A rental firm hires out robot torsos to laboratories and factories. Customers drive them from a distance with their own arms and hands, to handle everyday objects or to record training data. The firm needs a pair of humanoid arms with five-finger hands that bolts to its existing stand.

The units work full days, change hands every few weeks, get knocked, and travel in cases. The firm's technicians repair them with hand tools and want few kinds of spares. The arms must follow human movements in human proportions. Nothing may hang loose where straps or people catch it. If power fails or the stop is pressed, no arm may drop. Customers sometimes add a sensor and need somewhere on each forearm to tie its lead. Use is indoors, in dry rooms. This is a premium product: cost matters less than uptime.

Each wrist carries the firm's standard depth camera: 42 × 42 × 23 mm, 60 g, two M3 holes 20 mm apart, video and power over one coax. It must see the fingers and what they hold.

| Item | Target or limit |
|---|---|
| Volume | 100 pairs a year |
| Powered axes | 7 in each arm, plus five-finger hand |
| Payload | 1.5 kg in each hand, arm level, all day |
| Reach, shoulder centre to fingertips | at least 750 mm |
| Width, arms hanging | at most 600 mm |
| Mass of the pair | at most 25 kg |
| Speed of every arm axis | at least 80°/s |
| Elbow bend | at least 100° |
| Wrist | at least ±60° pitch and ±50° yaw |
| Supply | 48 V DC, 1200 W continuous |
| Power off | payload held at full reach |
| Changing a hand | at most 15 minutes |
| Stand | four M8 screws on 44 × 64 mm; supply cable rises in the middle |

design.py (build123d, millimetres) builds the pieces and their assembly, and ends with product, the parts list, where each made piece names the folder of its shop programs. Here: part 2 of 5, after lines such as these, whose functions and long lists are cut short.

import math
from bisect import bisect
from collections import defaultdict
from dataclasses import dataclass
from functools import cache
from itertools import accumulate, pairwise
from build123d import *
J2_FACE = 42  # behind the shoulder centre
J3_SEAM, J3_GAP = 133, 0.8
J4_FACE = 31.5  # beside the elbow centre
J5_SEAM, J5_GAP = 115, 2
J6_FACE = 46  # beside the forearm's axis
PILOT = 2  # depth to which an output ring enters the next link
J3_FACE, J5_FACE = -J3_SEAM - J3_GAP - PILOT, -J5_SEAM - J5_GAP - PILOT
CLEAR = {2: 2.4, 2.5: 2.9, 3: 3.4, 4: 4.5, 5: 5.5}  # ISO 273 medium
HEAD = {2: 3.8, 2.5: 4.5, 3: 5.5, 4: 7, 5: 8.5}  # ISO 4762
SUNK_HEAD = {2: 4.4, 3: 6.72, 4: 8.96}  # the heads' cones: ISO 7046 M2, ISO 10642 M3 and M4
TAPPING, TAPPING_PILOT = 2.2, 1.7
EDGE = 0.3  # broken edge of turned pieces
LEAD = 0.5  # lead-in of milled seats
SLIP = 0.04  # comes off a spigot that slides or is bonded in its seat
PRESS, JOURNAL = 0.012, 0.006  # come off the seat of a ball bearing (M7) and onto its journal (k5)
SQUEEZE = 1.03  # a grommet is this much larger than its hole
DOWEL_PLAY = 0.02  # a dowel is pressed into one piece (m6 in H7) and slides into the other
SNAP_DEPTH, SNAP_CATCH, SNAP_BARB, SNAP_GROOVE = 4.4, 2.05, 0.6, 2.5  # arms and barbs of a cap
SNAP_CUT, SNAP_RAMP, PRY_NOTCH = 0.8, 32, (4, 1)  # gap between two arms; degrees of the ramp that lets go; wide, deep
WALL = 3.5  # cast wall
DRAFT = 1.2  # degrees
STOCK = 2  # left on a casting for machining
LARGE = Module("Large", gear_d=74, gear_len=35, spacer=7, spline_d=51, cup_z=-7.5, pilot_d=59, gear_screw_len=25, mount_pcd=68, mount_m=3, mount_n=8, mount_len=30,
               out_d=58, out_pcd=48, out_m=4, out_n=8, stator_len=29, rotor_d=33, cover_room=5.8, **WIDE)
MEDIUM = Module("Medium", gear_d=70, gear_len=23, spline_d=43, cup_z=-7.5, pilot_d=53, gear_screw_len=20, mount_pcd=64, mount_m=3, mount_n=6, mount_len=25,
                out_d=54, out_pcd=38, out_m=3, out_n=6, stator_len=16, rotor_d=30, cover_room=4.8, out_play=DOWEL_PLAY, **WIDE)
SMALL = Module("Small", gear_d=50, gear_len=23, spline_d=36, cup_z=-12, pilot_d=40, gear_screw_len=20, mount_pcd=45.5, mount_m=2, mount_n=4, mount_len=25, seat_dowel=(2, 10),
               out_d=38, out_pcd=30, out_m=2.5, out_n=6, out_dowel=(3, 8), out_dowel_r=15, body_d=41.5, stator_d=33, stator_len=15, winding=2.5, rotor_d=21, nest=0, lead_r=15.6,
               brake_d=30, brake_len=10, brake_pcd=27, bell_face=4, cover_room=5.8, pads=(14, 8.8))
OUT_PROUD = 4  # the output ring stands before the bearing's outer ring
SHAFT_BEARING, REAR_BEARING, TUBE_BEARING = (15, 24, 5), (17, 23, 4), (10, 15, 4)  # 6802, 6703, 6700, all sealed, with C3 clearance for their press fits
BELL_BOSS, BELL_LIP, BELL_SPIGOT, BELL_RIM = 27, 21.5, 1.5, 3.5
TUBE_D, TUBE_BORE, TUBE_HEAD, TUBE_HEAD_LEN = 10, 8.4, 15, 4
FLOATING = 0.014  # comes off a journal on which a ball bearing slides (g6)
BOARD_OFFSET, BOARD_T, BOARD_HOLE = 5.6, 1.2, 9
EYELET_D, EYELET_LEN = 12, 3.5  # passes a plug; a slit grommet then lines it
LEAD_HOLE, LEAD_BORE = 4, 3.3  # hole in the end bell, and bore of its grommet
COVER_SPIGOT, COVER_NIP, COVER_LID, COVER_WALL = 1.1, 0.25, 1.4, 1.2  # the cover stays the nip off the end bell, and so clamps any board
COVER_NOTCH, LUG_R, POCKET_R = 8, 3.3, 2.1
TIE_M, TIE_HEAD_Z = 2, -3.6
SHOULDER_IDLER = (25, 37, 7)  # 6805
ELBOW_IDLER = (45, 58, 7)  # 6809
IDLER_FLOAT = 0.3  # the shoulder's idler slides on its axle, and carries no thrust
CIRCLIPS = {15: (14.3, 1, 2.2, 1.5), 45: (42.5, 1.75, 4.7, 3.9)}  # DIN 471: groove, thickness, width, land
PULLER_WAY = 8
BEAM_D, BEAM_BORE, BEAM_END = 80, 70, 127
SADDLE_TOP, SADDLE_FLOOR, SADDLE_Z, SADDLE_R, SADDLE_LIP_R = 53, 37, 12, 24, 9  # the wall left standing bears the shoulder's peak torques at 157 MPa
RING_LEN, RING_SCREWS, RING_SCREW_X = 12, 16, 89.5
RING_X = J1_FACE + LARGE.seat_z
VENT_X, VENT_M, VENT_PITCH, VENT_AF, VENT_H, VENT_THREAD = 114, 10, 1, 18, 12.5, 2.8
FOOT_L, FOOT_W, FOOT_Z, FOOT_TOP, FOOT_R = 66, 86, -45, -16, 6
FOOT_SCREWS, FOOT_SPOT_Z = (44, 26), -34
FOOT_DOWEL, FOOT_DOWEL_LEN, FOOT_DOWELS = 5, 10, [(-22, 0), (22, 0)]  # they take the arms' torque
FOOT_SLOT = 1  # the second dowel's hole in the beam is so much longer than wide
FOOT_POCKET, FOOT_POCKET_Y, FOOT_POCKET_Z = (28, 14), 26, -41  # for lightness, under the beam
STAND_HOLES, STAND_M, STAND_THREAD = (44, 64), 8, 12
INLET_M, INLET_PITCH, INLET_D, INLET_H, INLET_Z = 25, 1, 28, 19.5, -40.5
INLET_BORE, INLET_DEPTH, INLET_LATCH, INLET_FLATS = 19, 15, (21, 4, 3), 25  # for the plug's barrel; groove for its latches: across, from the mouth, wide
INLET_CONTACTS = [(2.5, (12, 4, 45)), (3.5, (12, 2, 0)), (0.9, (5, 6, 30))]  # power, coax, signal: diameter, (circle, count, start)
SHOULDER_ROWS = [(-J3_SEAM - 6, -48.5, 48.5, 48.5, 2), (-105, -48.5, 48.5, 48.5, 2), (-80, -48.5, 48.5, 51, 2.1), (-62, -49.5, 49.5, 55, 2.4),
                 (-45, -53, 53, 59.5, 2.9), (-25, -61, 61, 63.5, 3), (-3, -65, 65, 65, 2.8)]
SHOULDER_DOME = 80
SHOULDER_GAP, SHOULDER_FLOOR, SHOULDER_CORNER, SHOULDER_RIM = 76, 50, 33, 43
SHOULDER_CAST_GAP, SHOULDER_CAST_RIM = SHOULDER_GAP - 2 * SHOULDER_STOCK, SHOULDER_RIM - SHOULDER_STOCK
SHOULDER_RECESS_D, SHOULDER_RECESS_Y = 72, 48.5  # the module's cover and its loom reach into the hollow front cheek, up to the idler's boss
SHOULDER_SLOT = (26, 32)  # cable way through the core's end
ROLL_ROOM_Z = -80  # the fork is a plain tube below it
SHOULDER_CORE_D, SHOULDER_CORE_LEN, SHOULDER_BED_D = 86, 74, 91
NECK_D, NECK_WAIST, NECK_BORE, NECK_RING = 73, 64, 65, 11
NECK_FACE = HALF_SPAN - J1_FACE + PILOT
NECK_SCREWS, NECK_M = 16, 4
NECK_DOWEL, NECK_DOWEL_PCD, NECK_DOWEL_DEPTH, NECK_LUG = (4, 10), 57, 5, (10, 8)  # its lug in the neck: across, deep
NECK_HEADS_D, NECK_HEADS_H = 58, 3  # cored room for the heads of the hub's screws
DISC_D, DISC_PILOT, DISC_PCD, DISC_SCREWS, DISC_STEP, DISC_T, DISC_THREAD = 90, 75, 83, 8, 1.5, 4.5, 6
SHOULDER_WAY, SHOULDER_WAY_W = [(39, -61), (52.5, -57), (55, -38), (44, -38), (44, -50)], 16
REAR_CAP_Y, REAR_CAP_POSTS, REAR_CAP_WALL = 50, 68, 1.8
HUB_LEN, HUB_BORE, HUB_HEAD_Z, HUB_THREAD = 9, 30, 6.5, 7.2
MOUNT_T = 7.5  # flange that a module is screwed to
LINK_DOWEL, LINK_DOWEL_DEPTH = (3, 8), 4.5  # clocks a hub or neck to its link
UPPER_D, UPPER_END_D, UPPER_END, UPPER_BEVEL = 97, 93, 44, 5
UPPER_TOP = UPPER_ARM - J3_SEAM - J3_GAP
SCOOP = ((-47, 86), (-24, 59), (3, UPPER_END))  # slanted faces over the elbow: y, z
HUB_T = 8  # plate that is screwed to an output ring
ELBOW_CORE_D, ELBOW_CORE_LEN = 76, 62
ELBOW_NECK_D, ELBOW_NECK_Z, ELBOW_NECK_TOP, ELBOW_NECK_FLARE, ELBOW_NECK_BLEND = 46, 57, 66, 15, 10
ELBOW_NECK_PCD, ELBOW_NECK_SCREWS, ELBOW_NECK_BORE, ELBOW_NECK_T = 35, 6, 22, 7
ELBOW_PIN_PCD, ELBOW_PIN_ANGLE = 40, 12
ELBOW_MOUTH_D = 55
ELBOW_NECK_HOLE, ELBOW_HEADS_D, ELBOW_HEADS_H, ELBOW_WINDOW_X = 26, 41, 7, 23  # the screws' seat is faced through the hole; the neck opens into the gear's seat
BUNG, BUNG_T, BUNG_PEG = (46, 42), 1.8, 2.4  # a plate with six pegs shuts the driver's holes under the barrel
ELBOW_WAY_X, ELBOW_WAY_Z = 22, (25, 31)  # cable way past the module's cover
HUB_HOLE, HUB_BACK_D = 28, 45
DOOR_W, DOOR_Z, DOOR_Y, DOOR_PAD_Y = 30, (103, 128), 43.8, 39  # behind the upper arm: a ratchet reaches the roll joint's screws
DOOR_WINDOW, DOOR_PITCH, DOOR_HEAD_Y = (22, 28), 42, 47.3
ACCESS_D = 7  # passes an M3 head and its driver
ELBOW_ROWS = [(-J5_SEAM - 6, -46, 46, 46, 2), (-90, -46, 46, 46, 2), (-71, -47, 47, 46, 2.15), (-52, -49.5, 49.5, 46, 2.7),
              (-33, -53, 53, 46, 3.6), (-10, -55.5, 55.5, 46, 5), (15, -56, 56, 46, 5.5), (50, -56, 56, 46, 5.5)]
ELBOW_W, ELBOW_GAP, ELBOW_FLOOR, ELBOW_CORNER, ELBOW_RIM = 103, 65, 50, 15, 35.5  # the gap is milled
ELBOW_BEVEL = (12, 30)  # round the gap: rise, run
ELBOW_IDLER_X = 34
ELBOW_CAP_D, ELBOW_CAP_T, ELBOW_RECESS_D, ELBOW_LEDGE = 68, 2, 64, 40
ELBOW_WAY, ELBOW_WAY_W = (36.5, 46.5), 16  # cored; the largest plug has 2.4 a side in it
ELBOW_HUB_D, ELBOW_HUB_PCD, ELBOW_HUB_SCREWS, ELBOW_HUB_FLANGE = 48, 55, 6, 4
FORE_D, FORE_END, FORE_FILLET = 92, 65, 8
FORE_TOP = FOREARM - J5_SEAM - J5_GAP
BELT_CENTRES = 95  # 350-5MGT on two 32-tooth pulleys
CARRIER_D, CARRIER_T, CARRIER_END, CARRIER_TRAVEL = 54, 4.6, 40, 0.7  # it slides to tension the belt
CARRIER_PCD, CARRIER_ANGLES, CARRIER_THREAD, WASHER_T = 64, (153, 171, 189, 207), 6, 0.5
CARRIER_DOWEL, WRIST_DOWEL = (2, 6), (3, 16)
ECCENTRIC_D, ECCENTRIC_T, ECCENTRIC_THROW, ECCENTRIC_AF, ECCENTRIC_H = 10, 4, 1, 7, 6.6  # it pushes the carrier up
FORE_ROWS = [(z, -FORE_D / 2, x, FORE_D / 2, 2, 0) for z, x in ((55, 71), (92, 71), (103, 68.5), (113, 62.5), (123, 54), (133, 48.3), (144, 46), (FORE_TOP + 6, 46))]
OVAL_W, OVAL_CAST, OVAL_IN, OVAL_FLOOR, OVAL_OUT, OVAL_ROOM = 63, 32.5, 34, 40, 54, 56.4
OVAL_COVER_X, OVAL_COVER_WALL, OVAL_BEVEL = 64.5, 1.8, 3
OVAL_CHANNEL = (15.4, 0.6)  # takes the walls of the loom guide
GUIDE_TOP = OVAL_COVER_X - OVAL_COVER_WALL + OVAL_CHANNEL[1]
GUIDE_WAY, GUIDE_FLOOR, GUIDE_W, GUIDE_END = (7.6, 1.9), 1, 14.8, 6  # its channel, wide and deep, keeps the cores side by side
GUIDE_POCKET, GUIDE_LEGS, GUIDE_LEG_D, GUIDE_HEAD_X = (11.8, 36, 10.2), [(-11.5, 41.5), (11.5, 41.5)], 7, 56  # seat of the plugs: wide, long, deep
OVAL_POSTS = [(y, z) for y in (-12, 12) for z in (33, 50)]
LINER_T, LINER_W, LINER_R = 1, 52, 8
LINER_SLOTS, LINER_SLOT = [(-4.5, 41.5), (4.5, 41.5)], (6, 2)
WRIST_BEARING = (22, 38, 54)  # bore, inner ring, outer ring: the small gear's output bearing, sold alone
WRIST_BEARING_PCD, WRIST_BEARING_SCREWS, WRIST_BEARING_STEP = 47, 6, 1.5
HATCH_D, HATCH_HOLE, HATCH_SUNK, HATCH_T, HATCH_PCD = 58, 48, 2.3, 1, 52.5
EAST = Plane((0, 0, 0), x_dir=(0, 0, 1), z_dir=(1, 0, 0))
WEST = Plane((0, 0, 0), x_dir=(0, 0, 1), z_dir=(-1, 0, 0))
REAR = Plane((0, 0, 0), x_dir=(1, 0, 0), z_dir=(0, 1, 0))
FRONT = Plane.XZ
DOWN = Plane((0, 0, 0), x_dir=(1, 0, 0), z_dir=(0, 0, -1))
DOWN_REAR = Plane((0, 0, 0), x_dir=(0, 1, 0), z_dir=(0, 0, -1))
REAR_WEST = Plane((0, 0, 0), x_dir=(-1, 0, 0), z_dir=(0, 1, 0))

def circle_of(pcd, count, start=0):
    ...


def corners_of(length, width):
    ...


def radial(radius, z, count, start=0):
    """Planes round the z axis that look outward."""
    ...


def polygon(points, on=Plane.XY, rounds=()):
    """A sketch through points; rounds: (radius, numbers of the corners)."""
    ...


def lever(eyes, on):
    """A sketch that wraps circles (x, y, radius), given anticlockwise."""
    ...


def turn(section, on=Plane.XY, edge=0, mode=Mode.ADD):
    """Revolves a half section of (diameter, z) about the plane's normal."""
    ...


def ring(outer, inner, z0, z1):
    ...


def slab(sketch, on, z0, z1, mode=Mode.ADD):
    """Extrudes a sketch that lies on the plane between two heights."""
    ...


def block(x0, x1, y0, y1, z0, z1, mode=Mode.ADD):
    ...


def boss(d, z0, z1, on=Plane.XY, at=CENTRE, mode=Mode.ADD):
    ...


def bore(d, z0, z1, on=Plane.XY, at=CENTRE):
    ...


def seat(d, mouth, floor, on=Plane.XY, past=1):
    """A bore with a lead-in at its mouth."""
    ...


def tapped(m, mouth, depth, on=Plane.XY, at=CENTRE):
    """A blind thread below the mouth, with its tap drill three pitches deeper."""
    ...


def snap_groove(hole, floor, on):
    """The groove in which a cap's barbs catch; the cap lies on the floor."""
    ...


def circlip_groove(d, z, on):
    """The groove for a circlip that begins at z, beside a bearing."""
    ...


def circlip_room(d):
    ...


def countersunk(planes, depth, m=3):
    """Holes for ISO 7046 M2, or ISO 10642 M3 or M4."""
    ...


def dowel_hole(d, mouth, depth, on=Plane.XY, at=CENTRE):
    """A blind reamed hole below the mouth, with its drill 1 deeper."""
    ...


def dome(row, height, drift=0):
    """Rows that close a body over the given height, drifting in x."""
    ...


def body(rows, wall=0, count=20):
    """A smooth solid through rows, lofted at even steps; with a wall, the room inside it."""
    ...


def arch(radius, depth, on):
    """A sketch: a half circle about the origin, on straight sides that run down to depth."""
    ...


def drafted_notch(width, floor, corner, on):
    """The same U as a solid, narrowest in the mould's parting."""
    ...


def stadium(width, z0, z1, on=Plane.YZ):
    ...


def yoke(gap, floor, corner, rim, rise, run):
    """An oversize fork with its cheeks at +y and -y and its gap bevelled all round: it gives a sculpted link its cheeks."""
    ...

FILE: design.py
def bell_section(s):
    """z = 0 is the back of the rear bearing."""
    (_, d, width), face, back, room = REAR_BEARING, s.bell_face, -BOARD_OFFSET - BOARD_T - COVER_SPIGOT, s.board_d - 3
    nose = [(BELL_BOSS - SLIP, width), (BELL_BOSS - SLIP, face)] if s.nest else []
    rim = [(room, face - BELL_RIM), (s.brake_d - 0.6, face - BELL_RIM), (s.brake_d - 0.6, -1)] if s.nest else [(room, -1)]
    return [(d - PRESS, width), *nose, (s.stator_d - SLIP, face), (s.stator_d - SLIP, face - BELL_SPIGOT), (s.body_d - SLIP, face - BELL_SPIGOT), (s.body_d - SLIP, back), (s.board_d, back),
            (s.board_d, -BOARD_OFFSET), (room, -BOARD_OFFSET), *rim, (BELL_LIP, -1), (BELL_LIP, 0), (d - PRESS, 0)]


def brake_planes(s):
    return [DOWN.shift_origin((x, y, 0)).offset(1) for x, y in s.brake_holes]


@cache
def make_end_bell(s):
    with BuildPart() as part:
        turn(bell_section(s), edge=EDGE)
        bore(CLEAR[TIE_M], s.bell_face, -10, at=s.tie_holes)
        bore(LEAD_HOLE, s.bell_face, s.bell_face - BELL_RIM - BELL_SPIGOT, at=s.lead_holes)
        countersunk(brake_planes(s), s.bell_face + 1, 2)
    return part.part


def cover_section(s, axle=None):
    """z = 0 presses on the board. axle: the idler bearing that the cover carries, and where it begins; without a circlip the bearing slides on it."""
    d, shoulder, h = s.body_d - SLIP, -COVER_SPIGOT - COVER_NIP, s.cover_h
    skirt = [(0, 0), (s.board_d - SLIP, 0), (s.board_d - SLIP, shoulder), (d, shoulder), (d, -h)]
    if not axle:
        return skirt + [(0, -h)]
    (seat_d, _, width), z = axle
    end, journal = (z - width - circlip_room(seat_d), seat_d + JOURNAL) if seat_d in CIRCLIPS else (z - width, seat_d - FLOATING)
    return skirt + [(seat_d + 2.5, -h), (seat_d + 2.5, z), (journal, z), (journal, end), (seat_d - 6, end), (seat_d - 6, -h), (0, -h)]


SHOULDER_AXLE = (SHOULDER_IDLER, IDLER_FLOAT - SHOULDER_RECESS_Y - J2_FACE - LARGE.board_z + BOARD_T)
ELBOW_AXLE = (ELBOW_IDLER, -ELBOW_IDLER_X - J4_FACE - MEDIUM.board_z + BOARD_T)


def cover_room(s):
    with BuildSketch() as room:
        Circle(s.board_d / 2 - COVER_WALL)
        with Locations(*s.tie_holes):
            Circle(LUG_R, mode=Mode.SUBTRACT)
        fillet(room.vertices().filter_by(lambda v: min((Vector(v) - Vector(*p)).length for p in s.tie_holes) < LUG_R + 0.1), POCKET_R)
    return room.sketch


@cache
def make_cover(s, axle=None):
    with BuildPart() as part:
        turn(cover_section(s, axle), edge=EDGE)
        slab(cover_room(s), Plane.XY, -s.cover_room, 0, Mode.SUBTRACT)
        slab(polygon([(x + s.body_d / 2, y) for x, y in corners_of(9, COVER_NOTCH)], rounds=[(POCKET_R, (1, 2))]), Plane.XY, -s.cover_h, 0, Mode.SUBTRACT)
        bore(CLEAR[TIE_M], 0, -s.cover_h, at=s.tie_holes)
        bore(HEAD[TIE_M] + 1, TIE_HEAD_Z, -s.cover_h, at=s.tie_holes)
        if axle == ELBOW_AXLE:
            (d, _, width), z = axle
            circlip_groove(d, width - z, DOWN)
            block(-PULLER_WAY / 2, PULLER_WAY / 2, -d, d, -s.cover_h, z - 2 * width, Mode.SUBTRACT)  # for the claws of a bearing puller
    return part.part


@cache
def make_driver_board(s):
    """Its parts' side is +z, which looks away from the motor."""
    with BuildPart() as part:
        with BuildSketch():
            Circle(s.board_d / 2 - 0.05)
            Circle(BOARD_HOLE / 2, mode=Mode.SUBTRACT)
            with PolarLocations(s.tie_pcd / 2 + 1.5, 3, 60):
                SlotCenterToCenter(3, CLEAR[TIE_M] + 0.2, mode=Mode.SUBTRACT)
        extrude(amount=BOARD_T)
    return part.part


# ================================================================ beam, about its middle
def beam_section():
    step = RING_X - RING_LEN
    half = [(BEAM_D, BEAM_END), (LARGE.gear_d, BEAM_END), (LARGE.gear_d, step), (BEAM_BORE, step)]
    return half + [(d, -x) for d, x in half[::-1]]


RING_PLANES = [Plane(EAST.location * p.location) for x in (RING_SCREW_X, -RING_SCREW_X) for p in radial(BEAM_D / 2, x, RING_SCREWS, 180 / RING_SCREWS)]
VENT_PLANES = [Plane(EAST.location * p.location) for x in (VENT_X, -VENT_X) for p in radial(BEAM_D / 2, x, 2)]


def saddle_outline():
    top = BEAM_D / 2 + 0.5
    flank = [(SADDLE_TOP + 14, top + 5), (SADDLE_TOP + 14, top), (SADDLE_TOP, top), (SADDLE_FLOOR, SADDLE_Z)]
    return polygon(flank + [(-x, z) for x, z in flank[::-1]], FRONT, [(SADDLE_LIP_R, (2, 5)), (SADDLE_R, (3, 4))])


def dowel_slot():
    with BuildSketch() as sketch:
        with Locations(FOOT_DOWELS[1]):
            SlotCenterToCenter(FOOT_SLOT, FOOT_DOWEL + DOWEL_PLAY)
    return sketch.sketch


def foot_pockets():
    with BuildSketch() as sketch:
        with Locations((0, -FOOT_POCKET_Y), (0, FOOT_POCKET_Y)):
            RectangleRounded(*FOOT_POCKET, FOOT_R)
    return sketch.sketch


@cache
def make_beam():
    top = BEAM_D / 2 + 0.5
    with BuildPart() as part:
        turn(beam_section(), EAST, LEAD)
        slab(saddle_outline(), FRONT, -top, top, Mode.SUBTRACT)
        countersunk(RING_PLANES, 4)
        bore(VENT_M, 1, -5, VENT_PLANES)
        bore(INLET_D + 3, 0, -top)
        bore(CLEAR[5], 0, -top, at=corners_of(*FOOT_SCREWS))
        bore(HEAD[5] + 1.5, 0, FOOT_SPOT_Z, at=corners_of(*FOOT_SCREWS))
        bore(FOOT_DOWEL + DOWEL_PLAY, 0, -top, at=FOOT_DOWELS[:1])
        slab(dowel_slot(), Plane.XY, -top, 0, Mode.SUBTRACT)
    return part.part


@cache
def make_beam_foot():
    with BuildPart() as part:
        with BuildSketch(Plane.XY.offset(FOOT_Z)):
            RectangleRounded(FOOT_L, FOOT_W, FOOT_R)
        extrude(amount=FOOT_TOP - FOOT_Z)
        bore(BEAM_D, -FOOT_L, FOOT_L, EAST)
        bore(INLET_M, 0, FOOT_Z)
        bore(INLET_D + 3, 0, INLET_Z)
        bore(5, 0, FOOT_Z, at=corners_of(*FOOT_SCREWS))
        bore(FOOT_DOWEL, 0, FOOT_Z, at=FOOT_DOWELS)
        slab(foot_pockets(), Plane.XY, FOOT_POCKET_Z, FOOT_TOP, Mode.SUBTRACT)
        tapped(STAND_M, -FOOT_Z, STAND_THREAD, DOWN, corners_of(*STAND_HOLES))
    return part.part


def mount_ring_section():
    return ring(LARGE.gear_d - SLIP, LARGE.body_d + 0.6, -RING_LEN, 0)


@cache
def make_mount_ring():
    with BuildPart() as part:
        turn(mount_ring_section(), edge=LEAD)
        bore(LARGE.mount_m, 0, -RING_LEN, at=LARGE.mount_holes)
        bore(LARGE.seat_dowel[0] + DOWEL_PLAY, 0, -RING_LEN, at=LARGE.seat_pin)
        bore(3, 1, -9, radial(LARGE.gear_d / 2, RING_SCREW_X - RING_X, RING_SCREWS, 180 / RING_SCREWS))
    return part.part


@cache
def make_vent():
    with BuildPart() as part:
        turn([(0, -VENT_THREAD), (VENT_M, -VENT_THREAD), (VENT_M, 0), (VENT_AF - 2, 0), (VENT_AF - 2, VENT_H), (0, VENT_H)])
        with BuildSketch(Plane.XY.offset(2)):
            RegularPolygon(VENT_AF / 2, 6, major_radius=False)
        extrude(amount=VENT_H - 2.5)
    return part.part


@cache
def make_drain_plug():
    with BuildPart() as part:
        turn([(0, -VENT_THREAD), (VENT_M, -VENT_THREAD), (VENT_M, 0), (VENT_AF - 1, 0), (VENT_AF - 1, 1.5), (VENT_AF - 5, 3), (0, 3)])
        with BuildSketch(Plane.XY.offset(3)):
            RegularPolygon(2.5, 6, major_radius=False)
        extrude(amount=-3, mode=Mode.SUBTRACT)
    return part.part


@cache
def make_inlet():
    """Push-pull socket: a keyway clocks the plug, whose latches spring into the groove and hold until its sleeve is pulled back."""
    mouth, (groove, land, width) = FOOT_Z - INLET_Z, INLET_LATCH
    floor = mouth + INLET_DEPTH
    with BuildPart() as part:
        turn([(0, floor), (INLET_BORE, floor), (INLET_BORE, mouth), (INLET_M, mouth), (INLET_M, 0), (INLET_D, 0), (INLET_D, INLET_H), (0, INLET_H)], edge=EDGE)
        bore(groove, mouth + land, mouth + land + width)
        block(-1.5, 1.5, 0, groove / 2, mouth, floor, Mode.SUBTRACT)
        for x in (-1, 1):
            block(x * INLET_FLATS / 2, x * INLET_D, -INLET_D, INLET_D, 3, INLET_H, Mode.SUBTRACT)
        for d, pattern in INLET_CONTACTS:
            boss(d, floor, floor - 7, at=circle_of(*pattern))
    return part.part


# ================================================================ shoulder, about its centre
def shoulder_hub_section():
    return [(HUB_BORE, 0), (LARGE.out_d + SLIP, 0), (LARGE.out_d + SLIP, -PILOT), (NECK_BORE - FLOATING, -PILOT), (NECK_BORE - FLOATING, HUB_LEN), (HUB_BORE, HUB_LEN)]


HUB_PLANES = radial(NECK_BORE / 2, NECK_RING / 2 - PILOT, NECK_SCREWS, 180 / NECK_SCREWS)
HUB_PINS = circle_of(NECK_DOWEL_PCD, 2)


@cache
def make_shoulder_hub():
    with BuildPart() as part:
        turn(shoulder_hub_section(), edge=EDGE)
        bore(CLEAR[LARGE.out_m], 0, HUB_LEN, at=LARGE.out_holes)
        bore(HEAD[LARGE.out_m] + 1, HUB_HEAD_Z, HUB_LEN, at=LARGE.out_holes)
        bore(LARGE.out_dowel[0] + DOWEL_PLAY, 0, HUB_LEN, at=LARGE.out_pin)
        tapped(NECK_M, 0, HUB_THREAD, HUB_PLANES)
        dowel_hole(NECK_DOWEL[0], HUB_LEN, NECK_DOWEL_DEPTH, at=HUB_PINS)
    return part.part


def barrel_room(s, face, half, cavity):
    """Half section of the room in a core's barrel: the gear's seat, the mounting flange, the motor's room and the rear ring."""
    shelf = face + s.seat_z
    return [(0, half + 22), (s.gear_d - 2 * STOCK, half + 22), (s.gear_d - 2 * STOCK, shelf + STOCK), (s.body_d - 3, shelf + STOCK), (s.body_d - 3, shelf - MOUNT_T),
            (cavity, shelf - MOUNT_T), (cavity, 3 - half), (s.body_d - 3, 3 - half), (s.body_d - 3, -half - 22), (0, -half - 22)]


def barrel_seats(s, face, half, on):
    shelf = face + s.seat_z
    seat(s.gear_d, half, shelf, on)
    bore(s.body_d + 0.6, shelf, shelf - MOUNT_T - 1, on)
    bore(s.mount_m, shelf, shelf - MOUNT_T, on, s.mount_holes)
    bore(s.seat_dowel[0] + DOWEL_PLAY, shelf, shelf - MOUNT_T, on, s.seat_pin)
    seat(s.body_d, 3 - half, -half, on)


NECK_PLANES = [Plane(WEST.location * p.location) for p in radial(NECK_D / 2, NECK_FACE - NECK_RING / 2, NECK_SCREWS, 180 / NECK_SCREWS)]


@cache
def shoulder_core_outside(stock=0):
    with BuildPart() as part:
        boss(SHOULDER_CORE_D, -SHOULDER_CORE_LEN / 2 - stock, SHOULDER_CORE_LEN / 2 + stock, REAR)
        turn([(0, 0), (NECK_WAIST, 0), (NECK_WAIST, NECK_FACE - NECK_RING - 9), (NECK_D, NECK_FACE - NECK_RING), (NECK_D, NECK_FACE + stock), (0, NECK_FACE + stock)], WEST)
    return part.part


@cache
def shoulder_core_room():
    floor = NECK_FACE - NECK_RING
    with BuildPart() as part:
        turn([(0, 10), (NECK_WAIST - 2 * WALL - 1, 10), (NECK_WAIST - 2 * WALL - 1, floor + STOCK), (NECK_BORE - 2 * STOCK, floor + STOCK), (NECK_BORE - 2 * STOCK, NECK_FACE + 22), (0, NECK_FACE + 22)], WEST)
        boss(NECK_HEADS_D, floor - NECK_HEADS_H, floor + STOCK, WEST)
        bore(SHOULDER_CORE_D - 1, J2_FACE + LARGE.seat_z - MOUNT_T, 40, REAR)
        bore(NECK_LUG[0], floor + STOCK, floor - NECK_LUG[1], WEST, HUB_PINS)
        turn(barrel_room(LARGE, J2_FACE, SHOULDER_CORE_LEN / 2, SHOULDER_CORE_D - 2 * WALL), REAR)
    return part.part


def shoulder_slot():
    return lever([(r, 0, COVER_NOTCH / 2 + 0.2) for r in SHOULDER_SLOT], REAR_WEST)


@cache
def make_shoulder_core():
    with BuildPart() as part:
        add(shoulder_core_outside())
        add(shoulder_core_room(), mode=Mode.SUBTRACT)
        barrel_seats(LARGE, J2_FACE, SHOULDER_CORE_LEN / 2, REAR_WEST)
        seat(NECK_BORE, NECK_FACE, NECK_FACE - NECK_RING, WEST)
        countersunk(NECK_PLANES, 6, NECK_M)
        dowel_hole(NECK_DOWEL[0] + DOWEL_PLAY, NECK_FACE - NECK_RING, NECK_DOWEL_DEPTH + LEAD, WEST, HUB_PINS)
        slab(shoulder_slot(), REAR_WEST, -SHOULDER_CORE_LEN / 2, WALL - SHOULDER_CORE_LEN / 2, Mode.SUBTRACT)
    return part.part


@cache
def shoulder_skin():
    return body(SHOULDER_ROWS + dome(SHOULDER_ROWS[-1], SHOULDER_DOME), count=24)


@cache
def shoulder_outside():
    with BuildPart() as part:
        add(shoulder_skin())
        add(yoke(SHOULDER_CAST_GAP, SHOULDER_FLOOR, SHOULDER_CORNER, SHOULDER_CAST_RIM, 27, 27), mode=Mode.INTERSECT)
        add(drafted_notch(SHOULDER_CAST_GAP, SHOULDER_FLOOR, SHOULDER_CORNER, Plane.YZ), mode=Mode.SUBTRACT)
    return part.part


@cache
def shoulder_eyes():
    """The cored openings of both cheeks, and the pocket for the bearing in the front one."""
    pocket, recess, ledge = 2 * STOCK + 1.5 - SHOULDER_ROWS[-1][3], STOCK - SHOULDER_RECESS_Y, J2_FACE + DISC_STEP + STOCK
    small, wide, pilot, disc = (d - 2 * STOCK for d in (SHOULDER_IDLER[1], SHOULDER_RECESS_D, DISC_PILOT, DISC_D))
    with BuildPart() as part:
        turn([(0, pocket), (small - 8, pocket + 0.5), (small, pocket + 3), (small, recess), (wide, recess), (wide, 0), (pilot, 0), (pilot, ledge), (disc, ledge), (disc, 85), (0, 85)], REAR)
    return part.part


def roll_room(end, face, outer):
    """Half section of the room round a roll joint whose output looks down: the open skirt, and the bore of the mounting flange."""
    shelf, s = face - MEDIUM.seat_z, MEDIUM
    return [(0, end - 28), (outer, end - 28), (outer, shelf - 5), (outer - 4, shelf - 3), (s.gear_d - 2 * STOCK, shelf - 3), (s.gear_d - 2 * STOCK, shelf - STOCK),
            (s.body_d - 3, shelf - STOCK), (s.body_d - 3, shelf + MOUNT_T), (s.gear_d + 2, shelf + MOUNT_T), (outer - 4, shelf + WALL), (outer, shelf + WALL + 2)]


def roll_seat(face, on):
    shelf = MEDIUM.seat_z - face
    seat(MEDIUM.gear_d, shelf + 3, shelf, on)
    bore(MEDIUM.body_d + 0.6, shelf, shelf - MOUNT_T - 1, on)
    bore(MEDIUM.mount_m, shelf, shelf - MOUNT_T, on, MEDIUM.mount_holes)
    bore(MEDIUM.seat_dowel[0] + DOWEL_PLAY, shelf, shelf - MOUNT_T, on, MEDIUM.seat_pin)


@cache
def shoulder_room():
    outer = UPPER_D - 2 * WALL
    with BuildPart() as part:
        add(body([r for r in SHOULDER_ROWS if r[0] > -110] + dome(SHOULDER_ROWS[-1], SHOULDER_DOME)[:4], WALL, 14))
        add(yoke(SHOULDER_GAP + 2 * WALL + 1, SHOULDER_FLOOR + WALL + 0.5, SHOULDER_CORNER + WALL, SHOULDER_CAST_RIM - 2, 27, 27), mode=Mode.INTERSECT)
        slab(polygon([(-60, -110), (-60, -75), (-SHOULDER_RIM + 3, -35), (-SHOULDER_RIM + 3, 38), (SHOULDER_RIM - 3, 38), (SHOULDER_RIM - 3, -35), (60, -75), (60, -110)], FRONT, [(38, (3, 4))]), FRONT, -70, 70, Mode.INTERSECT)
        bore(SHOULDER_IDLER[1] + 2 * WALL + 1, 0, 70, FRONT)
        bore(SHOULDER_BED_D + 2 * WALL, -SHOULDER_GAP / 2 - WALL, 70, REAR)
        bore(120, -110, ROLL_ROOM_Z - 1)
        turn(roll_room(-J3_SEAM, J3_FACE, outer - 1) + [(outer - 1, ROLL_ROOM_Z), (0, ROLL_ROOM_Z)])
        slab(polygon(SHOULDER_WAY, Plane.YZ), Plane.YZ, -SHOULDER_WAY_W / 2, SHOULDER_WAY_W / 2)  # cable way up the rear cheek
    return part.part


DISC_HOLES, DISC_PIN = circle_of(DISC_PCD, DISC_SCREWS, 180 / DISC_SCREWS), circle_of(DISC_PCD, 1, 360 / DISC_SCREWS)


@cache
def make_shoulder_fork():
    ledge, reach = J2_FACE + DISC_STEP, SHOULDER_GAP / 2
    with BuildPart() as part:
        add(shoulder_outside())
        bore(120, -J3_SEAM, -J3_SEAM - 10)
        add(shoulder_eyes(), mode=Mode.SUBTRACT)
        add(shoulder_room(), mode=Mode.SUBTRACT)
        roll_seat(J3_FACE, DOWN_REAR)
        bore(SHOULDER_BED_D, -reach, reach, REAR)
        bore(SHOULDER_RECESS_D, 0, SHOULDER_RECESS_Y, FRONT)
        bore(DISC_D + 0.6, 75, ledge, REAR)
        seat(DISC_PILOT, ledge, reach - 1, REAR)
        tapped(3, ledge, DISC_THREAD, REAR, DISC_HOLES)
        bore(LINK_DOWEL[0], ledge, reach - 1, REAR, DISC_PIN)
        seat(SHOULDER_IDLER[1] - PRESS, -SHOULDER_RECESS_Y, -SHOULDER_RECESS_Y - SHOULDER_IDLER[2], REAR)
    return part.part


@cache
def make_shoulder_grommet():
    half, top = SHOULDER_WAY_W / 2 * SQUEEZE, -DISC_D / 2 - 0.1
    with BuildPart() as part:
        slab(polygon(SHOULDER_WAY, Plane.YZ), Plane.YZ, -half, half)
        block(-half, half, 40, 60, top - 4, top, Mode.INTERSECT)
        block(1.5 - half, half - 1.5, 46.5, 52, top - 4, top, Mode.SUBTRACT)
    return part.part


def drive_disc_section():
    return [(EYELET_D, -PILOT), (TUBE_HEAD - SLIP, -PILOT), (TUBE_HEAD - SLIP, 0), (DISC_PILOT - SLIP, 0), (DISC_PILOT - SLIP, DISC_STEP), (DISC_D, DISC_STEP), (DISC_D, DISC_T),
            (TUBE_HEAD + 3, DISC_T), (EYELET_D, EYELET_LEN - PILOT)]


CAP_POSTS = circle_of(REAR_CAP_POSTS, 2)


@cache
def make_drive_disc():
    with BuildPart() as part:
        turn(drive_disc_section(), edge=EDGE)
        bore(CLEAR[LARGE.out_m], 0, DISC_T, at=LARGE.out_holes)
        bore(CLEAR[3], 0, DISC_T, at=DISC_HOLES)
        bore(3, 0, DISC_T, at=CAP_POSTS)
        bore(LARGE.out_dowel[0] + DOWEL_PLAY, 0, DISC_T, at=LARGE.out_pin)
        bore(LINK_DOWEL[0] + DOWEL_PLAY, 0, DISC_T, at=DISC_PIN)
    return part.part


REAR_CAP_HEAD = J2_FACE + DISC_T + 6

@cache
def make_rear_cap():
    with BuildPart() as room:
        turn([(0, 40), (DISC_D - 3, 40), (DISC_D - 3, 52), (70, 56.5), (30, 61.5), (0, 61.5)], REAR)
        add(Pos(0, -REAR_CAP_WALL, 0) * shoulder_skin(), mode=Mode.INTERSECT)
    with BuildPart() as part:
        add(shoulder_skin())
        boss(DISC_D, REAR_CAP_Y, 75, REAR, mode=Mode.INTERSECT)
        add(room.part, mode=Mode.SUBTRACT)
        block(-5, 5, REAR_CAP_Y, REAR_CAP_Y + 2.5, -38, -50, Mode.SUBTRACT)  # cable way
        boss(10, J2_FACE + DISC_T, 56, REAR, CAP_POSTS)
        bore(CLEAR[3], J2_FACE, 70, REAR, CAP_POSTS)
        bore(ACCESS_D, REAR_CAP_HEAD, 70, REAR, CAP_POSTS)
    return part.part


# ================================================================ upper arm and elbow, about the elbow centre
def neck_d(z):
    return ELBOW_NECK_D + 2 * (ELBOW_NECK_Z - z) * math.tan(math.radians(ELBOW_NECK_FLARE))


def scoop(lift=0):
    """A sketch of all that lies under the upper arm's lower end."""
    (y0, z0), (y1, z1), end = SCOOP
    points = [(2 * y0 - y1, 2 * z0 - z1), (y1, z1), end, (60, UPPER_END), (60, 20), (2 * y0 - y1, 20)]
    return polygon([(y, z + lift) for y, z in points], Plane.YZ, [(30, (1, 2))])


def hub_top(top):
    """Machines the plate that is screwed to a roll joint's output ring."""
    face = top - PILOT
    seat(MEDIUM.out_d + SLIP, top, face)
    bore(HUB_HOLE, face, face - HUB_T - 3)
    bore(HUB_BACK_D, face - HUB_T, face - HUB_T - 3)
    bore(CLEAR[MEDIUM.out_m], face, face - HUB_T, at=MEDIUM.out_holes)
    bore(MEDIUM.out_dowel[0], face, face - HUB_T, at=MEDIUM.out_pin)


def hub_pad(top):
    """Half section of the thick middle of that plate, as cast."""
    under = top - PILOT - HUB_T - STOCK
    return [(HUB_HOLE - 2 * STOCK - 2, top + 28), (HUB_HOLE - 2 * STOCK, under), (HUB_BACK_D - 1, under), (MEDIUM.out_d + 10, top - WALL)]


@cache
def upper_outside():
    with BuildPart() as part:
        turn([(0, UPPER_END - 1), (UPPER_END_D, UPPER_END - 1), (UPPER_D, UPPER_TOP), (0, UPPER_TOP)], Plane.XY.rotated((0, 0, 90)))
        slab(scoop(), Plane.YZ, -60, 60, Mode.SUBTRACT)
        chamfer([e for f in part.faces().filter_by(GeomType.CONE) for e in f.edges() if e.bounding_box().max.Z < UPPER_TOP - 1], UPPER_BEVEL)
    return part.part


@cache
def upper_room():
    floor, inner = ELBOW_NECK_TOP + ELBOW_NECK_T, UPPER_END_D - 2 * WALL
    with BuildPart() as part:
        turn([(0, UPPER_TOP + 28), *hub_pad(UPPER_TOP), (inner - 3, UPPER_TOP - WALL), (inner + 3, UPPER_TOP - WALL - 3), (inner, UPPER_END + 9), (inner - 9, UPPER_END + WALL),
              (ELBOW_MOUTH_D + 2 * WALL + 1, UPPER_END + WALL), (ELBOW_MOUTH_D + 2 * WALL, ELBOW_NECK_Z + 3), (ELBOW_NECK_D + 9, floor - 9), (ELBOW_NECK_D + 6, floor), (0, floor)])
        slab(scoop(WALL + 0.5).moved(Pos(0, 3, 0)), Plane.YZ, -60, 60, Mode.SUBTRACT)
        slab(stadium(DOOR_W + 6, *DOOR_Z, FRONT), FRONT, -60, -DOOR_PAD_Y, Mode.SUBTRACT)
        turn([(0, floor + 5), (ELBOW_NECK_BORE, floor + 5), (ELBOW_NECK_BORE, ELBOW_NECK_TOP - STOCK), (ELBOW_NECK_BORE - 2, UPPER_END), (0, UPPER_END)])
    return part.part


NECK_HOLES = circle_of(ELBOW_NECK_PCD, ELBOW_NECK_SCREWS)
NECK_PINS = [circle_of(ELBOW_PIN_PCD, 1, angle)[0] for angle in (ELBOW_PIN_ANGLE, 180 - ELBOW_PIN_ANGLE)]
DOOR_AT = REAR.shift_origin((0, 0, sum(DOOR_Z) / 2))
DOOR_HOLES = [(0, y * DOOR_PITCH / 2) for y in (-1, 1)]
DOOR_PLANES = [Plane(DOOR_AT.location * Pos(x, y, DOOR_HEAD_Y)) for x, y in DOOR_HOLES]


def door_window():
    return polygon(corners_of(*DOOR_WINDOW), DOOR_AT, [(5.5, range(4))])


@cache
def make_upper_arm():
    with BuildPart() as part:
        add(upper_outside())
        add(upper_room(), mode=Mode.SUBTRACT)
        hub_top(UPPER_TOP)
        bore(ELBOW_MOUTH_D, 0, ELBOW_NECK_Z + 1)
        seat(ELBOW_NECK_D, -ELBOW_NECK_Z - 1, -ELBOW_NECK_TOP, DOWN)
        bore(ACCESS_D, -ELBOW_NECK_TOP, -ELBOW_NECK_TOP - ELBOW_NECK_T - 1, DOWN, MEDIUM.out_holes)
        bore(3, ELBOW_NECK_TOP, ELBOW_NECK_TOP + ELBOW_NECK_T + 1, at=NECK_HOLES)
        bore(LINK_DOWEL[0] + DOWEL_PLAY, ELBOW_NECK_TOP, ELBOW_NECK_TOP + ELBOW_NECK_T + 1, at=NECK_PINS)
        slab(stadium(DOOR_W, *DOOR_Z, FRONT), FRONT, -60, -DOOR_Y, Mode.SUBTRACT)
        slab(door_window(), DOOR_AT, DOOR_PAD_Y, DOOR_Y, Mode.SUBTRACT)
        bore(3, DOOR_PAD_Y, DOOR_Y, DOOR_AT, DOOR_HOLES)
    return part.part


@cache
def make_door():
    with BuildPart() as part:
        slab(stadium(DOOR_W - 0.5, *DOOR_Z, FRONT), FRONT, -60, -DOOR_Y)
        add(upper_outside(), mode=Mode.INTERSECT)
        countersunk(DOOR_PLANES, 4)
        bore(SUNK_HEAD[3] + 1, DOOR_HEAD_Y + 0.5, 60, DOOR_AT, DOOR_HOLES)
    return part.part


@cache
def elbow_core_outside(stock=0):
    half, top = ELBOW_CORE_LEN / 2 + stock, ELBOW_NECK_TOP + stock
    with BuildPart() as part:
        turn([(0, 10), (neck_d(10), 10), (ELBOW_NECK_D, ELBOW_NECK_Z), (ELBOW_NECK_D + stock, ELBOW_NECK_Z + stock / 4), (ELBOW_NECK_D + stock, top), (0, top)])
        block(-ELBOW_CORE_LEN / 2, ELBOW_CORE_LEN / 2, -50, 50, 0, 100, Mode.INTERSECT)
        boss(ELBOW_CORE_D, -ELBOW_CORE_LEN, ELBOW_CORE_LEN, EAST)
        fillet(part.edges().filter_by(GeomType.BSPLINE), ELBOW_NECK_BLEND)
        block(-half, half, -50, 50, -50, 100, Mode.INTERSECT)
    return part.part


@cache
def elbow_core_room():
    roof, shelf = ELBOW_NECK_TOP - ELBOW_NECK_T - STOCK, J4_FACE + MEDIUM.seat_z
    with BuildPart() as part:
        turn([(0, 22), (neck_d(28) - 2 * WALL, 22), (neck_d(28) - 2 * WALL, 28), (neck_d(roof) - 2 * WALL, roof), (ELBOW_NECK_BORE, roof), (ELBOW_NECK_BORE, ELBOW_NECK_TOP + 22), (0, ELBOW_NECK_TOP + 22)])
        turn([(0, shelf - MOUNT_T), (ELBOW_CORE_D + 1, shelf - MOUNT_T), (ELBOW_CORE_D + 1, shelf - 1), (MEDIUM.gear_d + 1, shelf - 1), (MEDIUM.gear_d - 1, shelf + 0.5), (MEDIUM.gear_d - 1, shelf + STOCK), (0, shelf + STOCK)], EAST, mode=Mode.SUBTRACT)
        bore(ELBOW_CORE_D + 1, ELBOW_WINDOW_X, 40, EAST)
        turn(barrel_room(MEDIUM, J4_FACE, ELBOW_CORE_LEN / 2, ELBOW_CORE_D - 2 * WALL), EAST)
    return part.part


BUNG_SCREW = [(J4_FACE + MEDIUM.seat_z - MOUNT_T / 2, 0)]
BUNG_PLANE = DOWN.shift_origin((*BUNG_SCREW[0], 0)).offset(ELBOW_CORE_D / 2 + BUNG_T)


@cache
def make_elbow_core():
    with BuildPart() as part:
        add(elbow_core_outside())
        add(elbow_core_room(), mode=Mode.SUBTRACT)
        barrel_seats(MEDIUM, J4_FACE, ELBOW_CORE_LEN / 2, EAST)
        turn([(ELBOW_NECK_D - SLIP, ELBOW_NECK_Z), (ELBOW_NECK_D - SLIP, ELBOW_NECK_TOP - LEAD), (ELBOW_NECK_D - SLIP - 2 * LEAD, ELBOW_NECK_TOP), (60, ELBOW_NECK_TOP), (60, ELBOW_NECK_Z)], mode=Mode.SUBTRACT)
        bore(CLEAR[3], ELBOW_NECK_TOP, 50, at=NECK_HOLES)
        dowel_hole(LINK_DOWEL[0], ELBOW_NECK_TOP, LINK_DOWEL_DEPTH, at=NECK_PINS)
        bore(ELBOW_NECK_HOLE, ELBOW_NECK_TOP, 50)
        bore(ELBOW_HEADS_D, ELBOW_NECK_TOP - ELBOW_NECK_T, ELBOW_NECK_TOP - ELBOW_NECK_T - ELBOW_HEADS_H)
        bore(ACCESS_D, 0, -ELBOW_CORE_D, at=NECK_HOLES)
        bore(2, 0, -ELBOW_CORE_D, at=BUNG_SCREW)
        slab(stadium(COVER_NOTCH + 0.4, *ELBOW_WAY_Z), Plane.YZ, -ELBOW_CORE_LEN / 2, -ELBOW_WAY_X, Mode.SUBTRACT)
    return part.part


@cache
def make_elbow_bung():
    with BuildPart() as pegs:
        boss(ACCESS_D - 0.3, 0, -ELBOW_CORE_D, at=NECK_HOLES)
        turn(ring(ELBOW_CORE_D + 1, ELBOW_CORE_D - 2 * BUNG_PEG, -BUNG[0], BUNG[0]), EAST, mode=Mode.INTERSECT)
    with BuildPart() as part:
        slab(polygon(corners_of(*BUNG), rounds=[(12, range(4))]), Plane.XY, -ELBOW_CORE_D, 0)
        turn(ring(ELBOW_CORE_D + 2 * BUNG_T, ELBOW_CORE_D, -BUNG[0], BUNG[0]), EAST, mode=Mode.INTERSECT)
        add(pegs.part)
        countersunk([BUNG_PLANE], 3, 2)
    return part.part


@cache
def elbow_outside(stock=0):
    """With stock, as cast: its gap is narrower, and has draft."""
    half, inward, (rise, run) = ELBOW_W / 2 + stock, min(stock, STOCK), ELBOW_BEVEL
    gap, back = (ELBOW_GAP - 2 * inward, ELBOW_FLOOR - inward, ELBOW_CORNER - inward), inward * rise / run
    with BuildPart() as crown:
        loft([arch(ELBOW_RIM + 0.5 * (ELBOW_W / 2 - abs(x)), 150, Plane.YZ.offset(x)) for x in (-half, -25, 25, half)], ruled=True)
    with BuildPart() as part:
        add(body(ELBOW_ROWS))
        add(yoke(*gap, ELBOW_RIM - back, rise + back, run + inward).rotate(Axis.Z, 90), mode=Mode.INTERSECT)
        add(crown.part, mode=Mode.INTERSECT)
        if stock:
            add(drafted_notch(*gap, FRONT), mode=Mode.SUBTRACT)
    return part.part


@cache
def elbow_room():
    outer = FORE_D - 2 * WALL
    with BuildPart() as part:
        add(body(ELBOW_ROWS[1:-1], WALL, 12))
        add(yoke(ELBOW_GAP + 2 * WALL + 1, ELBOW_FLOOR + WALL + 0.5, ELBOW_CORNER + WALL, ELBOW_RIM - WALL, *ELBOW_BEVEL).rotate(Axis.Z, 90), mode=Mode.INTERSECT)
        slab(polygon([(-50, -90), (-50, -72), (-24, -48), (-24, -20), (24, -20), (24, -48), (50, -72), (50, -90)], Plane.YZ), Plane.YZ, WALL - ELBOW_W / 2, ELBOW_W / 2 - WALL, Mode.INTERSECT)
        bore(ELBOW_RECESS_D + 2 * WALL + 1, -60, 60, EAST)
        bore(120, -95, ROLL_ROOM_Z + 1)
        turn(roll_room(-J5_SEAM, J5_FACE, outer - 1) + [(outer - 1, ROLL_ROOM_Z + 2), (0, ROLL_ROOM_Z + 2)])
        block(*ELBOW_WAY, -ELBOW_WAY_W / 2, ELBOW_WAY_W / 2, -45, -20)  # cable way up the driven cheek
    return part.part


@cache
def elbow_eyes():
    """The cored openings of both cheeks."""
    d, half = ELBOW_RECESS_D - 2 * STOCK, ELBOW_W / 2 + 22
    with BuildPart() as part:
        turn([(0, -half), (ELBOW_IDLER[1] - 2 * STOCK, -half), (ELBOW_IDLER[1] - 2 * STOCK, 0), (ELBOW_HUB_D - 2 * STOCK, 0), (ELBOW_HUB_D - 2 * STOCK, ELBOW_LEDGE + STOCK), (d, ELBOW_LEDGE + STOCK), (d, half), (0, half)], EAST)
    return part.part


ELBOW_HUB_HOLES, ELBOW_HUB_PIN = circle_of(ELBOW_HUB_PCD, ELBOW_HUB_SCREWS, 180 / ELBOW_HUB_SCREWS), circle_of(ELBOW_HUB_PCD, 1)


@cache
def make_elbow_fork():
    half = ELBOW_W / 2
    with BuildPart() as part:
        add(elbow_outside())
        bore(120, -J5_SEAM, -J5_SEAM - 10)
        add(elbow_room(), mode=Mode.SUBTRACT)
        add(elbow_eyes(), mode=Mode.SUBTRACT)
        roll_seat(J5_FACE, DOWN)
        bore(ELBOW_CAP_D, half, half - ELBOW_CAP_T, [EAST, WEST])
        snap_groove(ELBOW_RECESS_D, half - ELBOW_CAP_T, [EAST, WEST])
        bore(ELBOW_RECESS_D, half, ELBOW_LEDGE, EAST)
        bore(ELBOW_RECESS_D, half, ELBOW_IDLER_X + ELBOW_IDLER[2], WEST)
        seat(ELBOW_HUB_D, ELBOW_LEDGE, ELBOW_GAP / 2 - 1, EAST)
        seat(ELBOW_IDLER[1] - PRESS, ELBOW_IDLER_X + ELBOW_IDLER[2], ELBOW_GAP / 2 - 1, WEST)
        bore(3, ELBOW_LEDGE, ELBOW_GAP / 2 - 1, EAST, ELBOW_HUB_HOLES)
        dowel_hole(LINK_DOWEL[0], ELBOW_LEDGE, LINK_DOWEL_DEPTH, EAST, ELBOW_HUB_PIN)
    return part.part


ELBOW_HUB_STEP = ELBOW_LEDGE - J4_FACE
ELBOW_HUB_LEN = ELBOW_HUB_STEP + ELBOW_HUB_FLANGE
ELBOW_HUB_HEAD, ELBOW_HUB_WAY = 6, (13, 3.5)


def elbow_hub_section():
    return [(EYELET_D, -PILOT), (TUBE_HEAD - SLIP, -PILOT), (TUBE_HEAD - SLIP, 0), (ELBOW_HUB_D - SLIP, 0), (ELBOW_HUB_D - SLIP, ELBOW_HUB_STEP), (ELBOW_RECESS_D - 1, ELBOW_HUB_STEP),
            (ELBOW_RECESS_D - 1, ELBOW_HUB_LEN), (28, ELBOW_HUB_LEN), (28, ELBOW_HUB_WAY[1]), (TUBE_HEAD + 1, ELBOW_HUB_WAY[1]), (EYELET_D, EYELET_LEN - PILOT)]


@cache
def make_elbow_hub():
    width, floor = ELBOW_HUB_WAY
    with BuildPart() as part:
        turn(elbow_hub_section(), edge=EDGE)
        block(-40, -8, -width / 2, width / 2, floor, ELBOW_HUB_LEN, Mode.SUBTRACT)
        bore(CLEAR[MEDIUM.out_m], 0, ELBOW_HUB_LEN, at=MEDIUM.out_holes)
        bore(ACCESS_D, ELBOW_HUB_HEAD, ELBOW_HUB_LEN, at=MEDIUM.out_holes)
        bore(CLEAR[3], ELBOW_HUB_STEP, ELBOW_HUB_LEN, at=ELBOW_HUB_HOLES)
        bore(MEDIUM.out_dowel[0], 0, ELBOW_HUB_LEN, at=MEDIUM.out_pin)
        bore(LINK_DOWEL[0] + DOWEL_PLAY, ELBOW_HUB_STEP, ELBOW_HUB_LEN, at=ELBOW_HUB_PIN)
    return part.part


@cache
def make_cap(d, thickness, hole, length, wall):
    """Six curved arms, in pairs with their free ends facing, carry the barbs: up to 1.3% of strain and 1.3 N each; 10 to 20 N press it on, or lift it by a blade in the notch."""
    r = hole / 2 - 0.2
    inner, tip, free, slope = r - wall, hole / 2 + SNAP_BARB, math.degrees(length / r), math.tan(math.radians(SNAP_RAMP))
    skirt = [(r - 3, 0), (r, 0), (r, -SNAP_DEPTH), (inner, -SNAP_DEPTH), (inner, -2.2), (r - 3, -2.2)]
    slit = [(r - 4, 0), (r + 1, 0), (r + 1, -1), (inner + 0.05, -1), (inner + 0.05, -5), (r - 4, -5)]
    crest = -SNAP_CATCH - SNAP_BARB / slope
    barb = [(r - 0.2, 0.4 / slope - SNAP_CATCH), (tip, crest), (tip, crest - 0.15), (r - 0.05, 0.02 - SNAP_DEPTH), (r - 0.2, 0.02 - SNAP_DEPTH)]
    cut = ring(r + 2, inner - 1, -5, -0.5)
    with BuildPart() as part:
        boss(d - 0.5, 0, thickness)
        turn([(2 * x, z) for x, z in skirt])
        for angle in (0, 120, 240):
            for outline, middle, span, mode in ((slit, angle, free, Mode.SUBTRACT), (barb, angle, free / 4, Mode.ADD), (cut, angle, math.degrees(SNAP_CUT / r), Mode.SUBTRACT)):
                revolve(polygon(outline, FRONT.rotated((0, 0, middle - span / 2))), Axis.Z, span, mode=mode)
        block(-d, PRY_NOTCH[1] + 0.25 - d / 2, -PRY_NOTCH[0] / 2, PRY_NOTCH[0] / 2, 0, thickness, Mode.SUBTRACT)
    return part.part


@cache
def make_elbow_grommet():
    """Lines the cable way of the driven cheek, and grips the cables."""
    (x0, x1), half = ELBOW_WAY, ELBOW_WAY_W / 2
    with BuildPart() as part:
        block(x0, x1, -half * SQUEEZE, half * SQUEEZE, -ELBOW_RECESS_D / 2 - 0.2, -ELBOW_RECESS_D / 2 - 7.2)
        block(x0 + 1.2, x1 - 1.2, 2.2 - half, half - 2.2, 0, -ELBOW_RECESS_D, Mode.SUBTRACT)
    return part.part


# ================================================================ forearm, about the wrist centre
J6_PLANE = EAST.shift_origin((0, 0, BELT_CENTRES))
J6_SHELF = J6_FACE + SMALL.seat_z
WRIST_BEARING_X = OVAL_FLOOR - PILOT
WRIST_BEARING_HOLES = circle_of(WRIST_BEARING_PCD, WRIST_BEARING_SCREWS)
WRIST_BEARING_HEAD = OVAL_IN + 6.3
CARRIER_SCREWS = [circle_of(CARRIER_PCD, 1, angle)[0] for angle in CARRIER_ANGLES]
CARRIER_UNDER = OVAL_FLOOR - J6_FACE
ECCENTRIC_AT = [(-CARRIER_END - ECCENTRIC_D / 2, 0)]
HATCH_HOLES = circle_of(HATCH_PCD, 2, 90)
HATCH_Z = FORE_END + HATCH_SUNK + HATCH_T


def gear_way():
    """The opening in which the wrist's module slides."""
    return stadium(SMALL.gear_d + 0.4, BELT_CENTRES - CARRIER_TRAVEL, BELT_CENTRES + CARRIER_TRAVEL)


def under_forearm(y):
    """A sketch of the room for the wrist, which widens from the mould's parting."""
    grown = abs(y) * math.tan(math.radians(DRAFT))
    x, z = OVAL_CAST + grown, FORE_END + grown
    return polygon([(-60, z), (x, z), (x, -40), (-60, -40)], FRONT.offset(y), [(FORE_FILLET, [1])])


def liner_outline(on, play=0):
    half, top = LINER_W / 2 + play, FORE_END - FORE_FILLET - 1 + play
    with BuildSketch(on) as sketch:
        Circle(half)
        Rectangle(2 * half, top, align=(Align.CENTER, Align.MIN))
        fillet(sketch.vertices().group_by(Axis.Y)[-1], LINER_R + play)
    return sketch.sketch


@cache
def forearm_outside(stock=0):
    with BuildPart() as part:
        add(body(FORE_ROWS, count=18))
        block(-60, OVAL_OUT - 3, -60, 60, FORE_END - 2, FORE_TOP + stock, Mode.INTERSECT)
        slab(stadium(OVAL_W, 0, BELT_CENTRES), Plane.YZ, OVAL_CAST - FORE_FILLET - 2, OVAL_OUT + stock)
        loft([under_forearm(y) for y in (-50, 0, 50)], ruled=True, mode=Mode.SUBTRACT)
        for way in (-1, 1):
            slab(polygon([(way * OVAL_W / 2, 50), (way * OVAL_W / 2, FORE_END + 0.7), (way * 50, FORE_END + 1.2), (way * 50, 50)], Plane.YZ), Plane.YZ, -60, 60, Mode.SUBTRACT)
    return part.part


@cache
def forearm_room():
    inner, floor = FORE_D - 2 * WALL, HATCH_Z + WALL
    with BuildPart() as part:
        turn([(0, FORE_TOP + 28), *hub_pad(FORE_TOP), (inner - 6, FORE_TOP - WALL), (inner, FORE_TOP - WALL - 3), (inner, FORE_END + WALL + 3), (inner - 6, FORE_END + WALL), (HATCH_D + 10, FORE_END + WALL),
              (HATCH_D + 3, floor), (HATCH_HOLE, floor), (HATCH_HOLE, FORE_END - 22), (0, FORE_END - 22)])
        slab(stadium(OVAL_W + 2, 0, BELT_CENTRES), Plane.YZ, OVAL_IN + 1, 60, Mode.SUBTRACT)
    return part.part


@cache
def forearm_trough():
    with BuildPart() as part:
        slab(stadium(OVAL_ROOM - 3, 0, BELT_CENTRES), Plane.YZ, OVAL_FLOOR + 1.5, OVAL_OUT + 22)
        boss(SMALL.gear_d - 2 * STOCK, J6_SHELF, OVAL_OUT, J6_PLANE)
    return part.part


@cache
def make_forearm():
    with BuildPart() as part:
        add(forearm_outside())
        add(forearm_room(), mode=Mode.SUBTRACT)
        add(forearm_trough(), mode=Mode.SUBTRACT)
        hub_top(FORE_TOP)
        slab(liner_outline(Plane.YZ, 0.3), Plane.YZ, OVAL_CAST - 1, OVAL_IN, Mode.SUBTRACT)
        slab(stadium(OVAL_ROOM, 0, BELT_CENTRES), Plane.YZ, OVAL_FLOOR, OVAL_OUT, Mode.SUBTRACT)
        bore(HATCH_D, FORE_END - FORE_FILLET, HATCH_Z)
        bore(2, HATCH_Z, HATCH_Z + WALL, at=HATCH_HOLES)
        slab(gear_way(), Plane.YZ, J6_SHELF - 1, OVAL_FLOOR, Mode.SUBTRACT)
        tapped(3, OVAL_FLOOR, CARRIER_THREAD, J6_PLANE, CARRIER_SCREWS)
        bore(3, OVAL_FLOOR, OVAL_IN, J6_PLANE, ECCENTRIC_AT)
        seat(WRIST_BEARING[2], OVAL_FLOOR, WRIST_BEARING_X, EAST, 0)
        bore(WRIST_BEARING[1] + 2, OVAL_FLOOR, OVAL_IN, EAST)
        bore(2.5, OVAL_FLOOR, OVAL_IN, EAST, WRIST_BEARING_HOLES)
        bore(CLEAR[2.5], OVAL_IN, OVAL_FLOOR, Plane.YZ, OVAL_POSTS)
        bore(2, OVAL_IN, OVAL_FLOOR, Plane.YZ, GUIDE_LEGS)
    return part.part


def carrier_outline():
    corner = [(8 - CARRIER_END, y * (CARRIER_D / 2 - 8), 8) for y in (1, -1)]
    return lever([(0, 0, CARRIER_D / 2), *corner], Plane.XY)


@cache
def make_carrier():
    """Holds the wrist's module by its face, in the module's frame. It is of steel, so that the pulleys stay parallel under the belt's pull."""
    top = CARRIER_UNDER + CARRIER_T
    with BuildPart() as part:
        slab(carrier_outline(), Plane.XY, CARRIER_UNDER, top)
        seat(SMALL.gear_d + SLIP, -CARRIER_UNDER, OUT_PROUD, DOWN)
        bore(CARRIER_DOWEL[0] + DOWEL_PLAY, CARRIER_UNDER, top, at=SMALL.seat_pin)
        bore(SMALL.out_d + 1, CARRIER_UNDER, top)
        bore(SMALL.mount_m, CARRIER_UNDER, top, at=SMALL.mount_holes)
        with BuildSketch(Plane.XY.offset(top)):
            with Locations(*CARRIER_SCREWS):
                SlotCenterToCenter(2 * CARRIER_TRAVEL, CLEAR[3])
        extrude(amount=-CARRIER_T, mode=Mode.SUBTRACT)
    return part.part


@cache
def make_eccentric():
    with BuildPart() as part:
        with BuildSketch():
            RegularPolygon(ECCENTRIC_AF / 2, 6, major_radius=False)
        extrude(amount=ECCENTRIC_H)
        boss(ECCENTRIC_D, 0, ECCENTRIC_T, at=[(0, ECCENTRIC_THROW)])
        bore(3.1, 0, ECCENTRIC_H)
    return part.part


@cache
def make_hatch():
    with BuildPart() as part:
        boss(HATCH_D - 0.5, 0, HATCH_T)
        bore(CLEAR[2], 0, HATCH_T, at=HATCH_HOLES)
    return part.part


@cache
def make_oval_cover():
    with BuildPart() as part:
        slab(stadium(OVAL_W, 0, BELT_CENTRES), Plane.YZ, OVAL_OUT, OVAL_COVER_X)
        chamfer(part.faces().sort_by(Axis.X)[-1].edges(), OVAL_BEVEL)
        slab(stadium(OVAL_ROOM, 0, BELT_CENTRES), Plane.YZ, OVAL_OUT, OVAL_COVER_X - OVAL_COVER_WALL, Mode.SUBTRACT)
        slab(stadium(OVAL_CHANNEL[0], 0, BELT_CENTRES), Plane.YZ, OVAL_OUT, OVAL_COVER_X - OVAL_COVER_WALL + OVAL_CHANNEL[1], Mode.SUBTRACT)
        boss(7, OVAL_FLOOR, OVAL_COVER_X - 1, Plane.YZ, OVAL_POSTS)
        bore(TAPPING_PILOT, OVAL_FLOOR, OVAL_FLOOR + 8, Plane.YZ, OVAL_POSTS)
    return part.part


@cache
def make_loom_guide():
    """A bridge over both pulleys. The loom lies in its channel and the plugs in its pocket, the bus socket taped to the floor; the oval cover shuts both."""
    (way_w, way_deep), (width, length, deep), middle = GUIDE_WAY, GUIDE_POCKET, BELT_CENTRES / 2
    top, floor, bottom, low, high = GUIDE_TOP - 0.2, GUIDE_TOP - way_deep, GUIDE_TOP - deep, middle - length / 2, middle + length / 2
    with BuildPart() as part:
        block(floor - GUIDE_FLOOR, top, -GUIDE_W / 2, GUIDE_W / 2, GUIDE_END, BELT_CENTRES - GUIDE_END)
        block(bottom - 1.5, top, -GUIDE_W / 2, GUIDE_W / 2, low - 1.3, high + 1.3)
        slab(lever([(*leg, GUIDE_LEG_D / 2) for leg in GUIDE_LEGS], Plane.YZ), Plane.YZ, bottom - 1.5, GUIDE_HEAD_X)
        boss(GUIDE_LEG_D, OVAL_FLOOR, bottom - 1.5, Plane.YZ, GUIDE_LEGS)
        block(floor, top, -way_w / 2, way_w / 2, 0, BELT_CENTRES, Mode.SUBTRACT)
        slab(polygon([(top, low), (floor, low), (bottom, low + 4), (bottom, high - 4), (floor, high), (top, high)], FRONT), FRONT, -width / 2, width / 2, Mode.SUBTRACT)
        bore(CLEAR[2], OVAL_FLOOR, GUIDE_HEAD_X, Plane.YZ, GUIDE_LEGS)
    return part.part


@cache
def make_liner():
    """Black plate on the inner face of the side arm; its y is up."""
    with BuildPart() as part:
        slab(liner_outline(Plane.XY), Plane.XY, 0, LINER_T)
        bore(WRIST_BEARING[1] + 2, 0, LINER_T)
        bore(CLEAR[2], 0, LINER_T, at=OVAL_POSTS)
        with BuildSketch():
            with Locations(*LINER_SLOTS):
                SlotOverall(*LINER_SLOT, rotation=90)
        extrude(amount=LINER_T, mode=Mode.SUBTRACT)
    return part.part
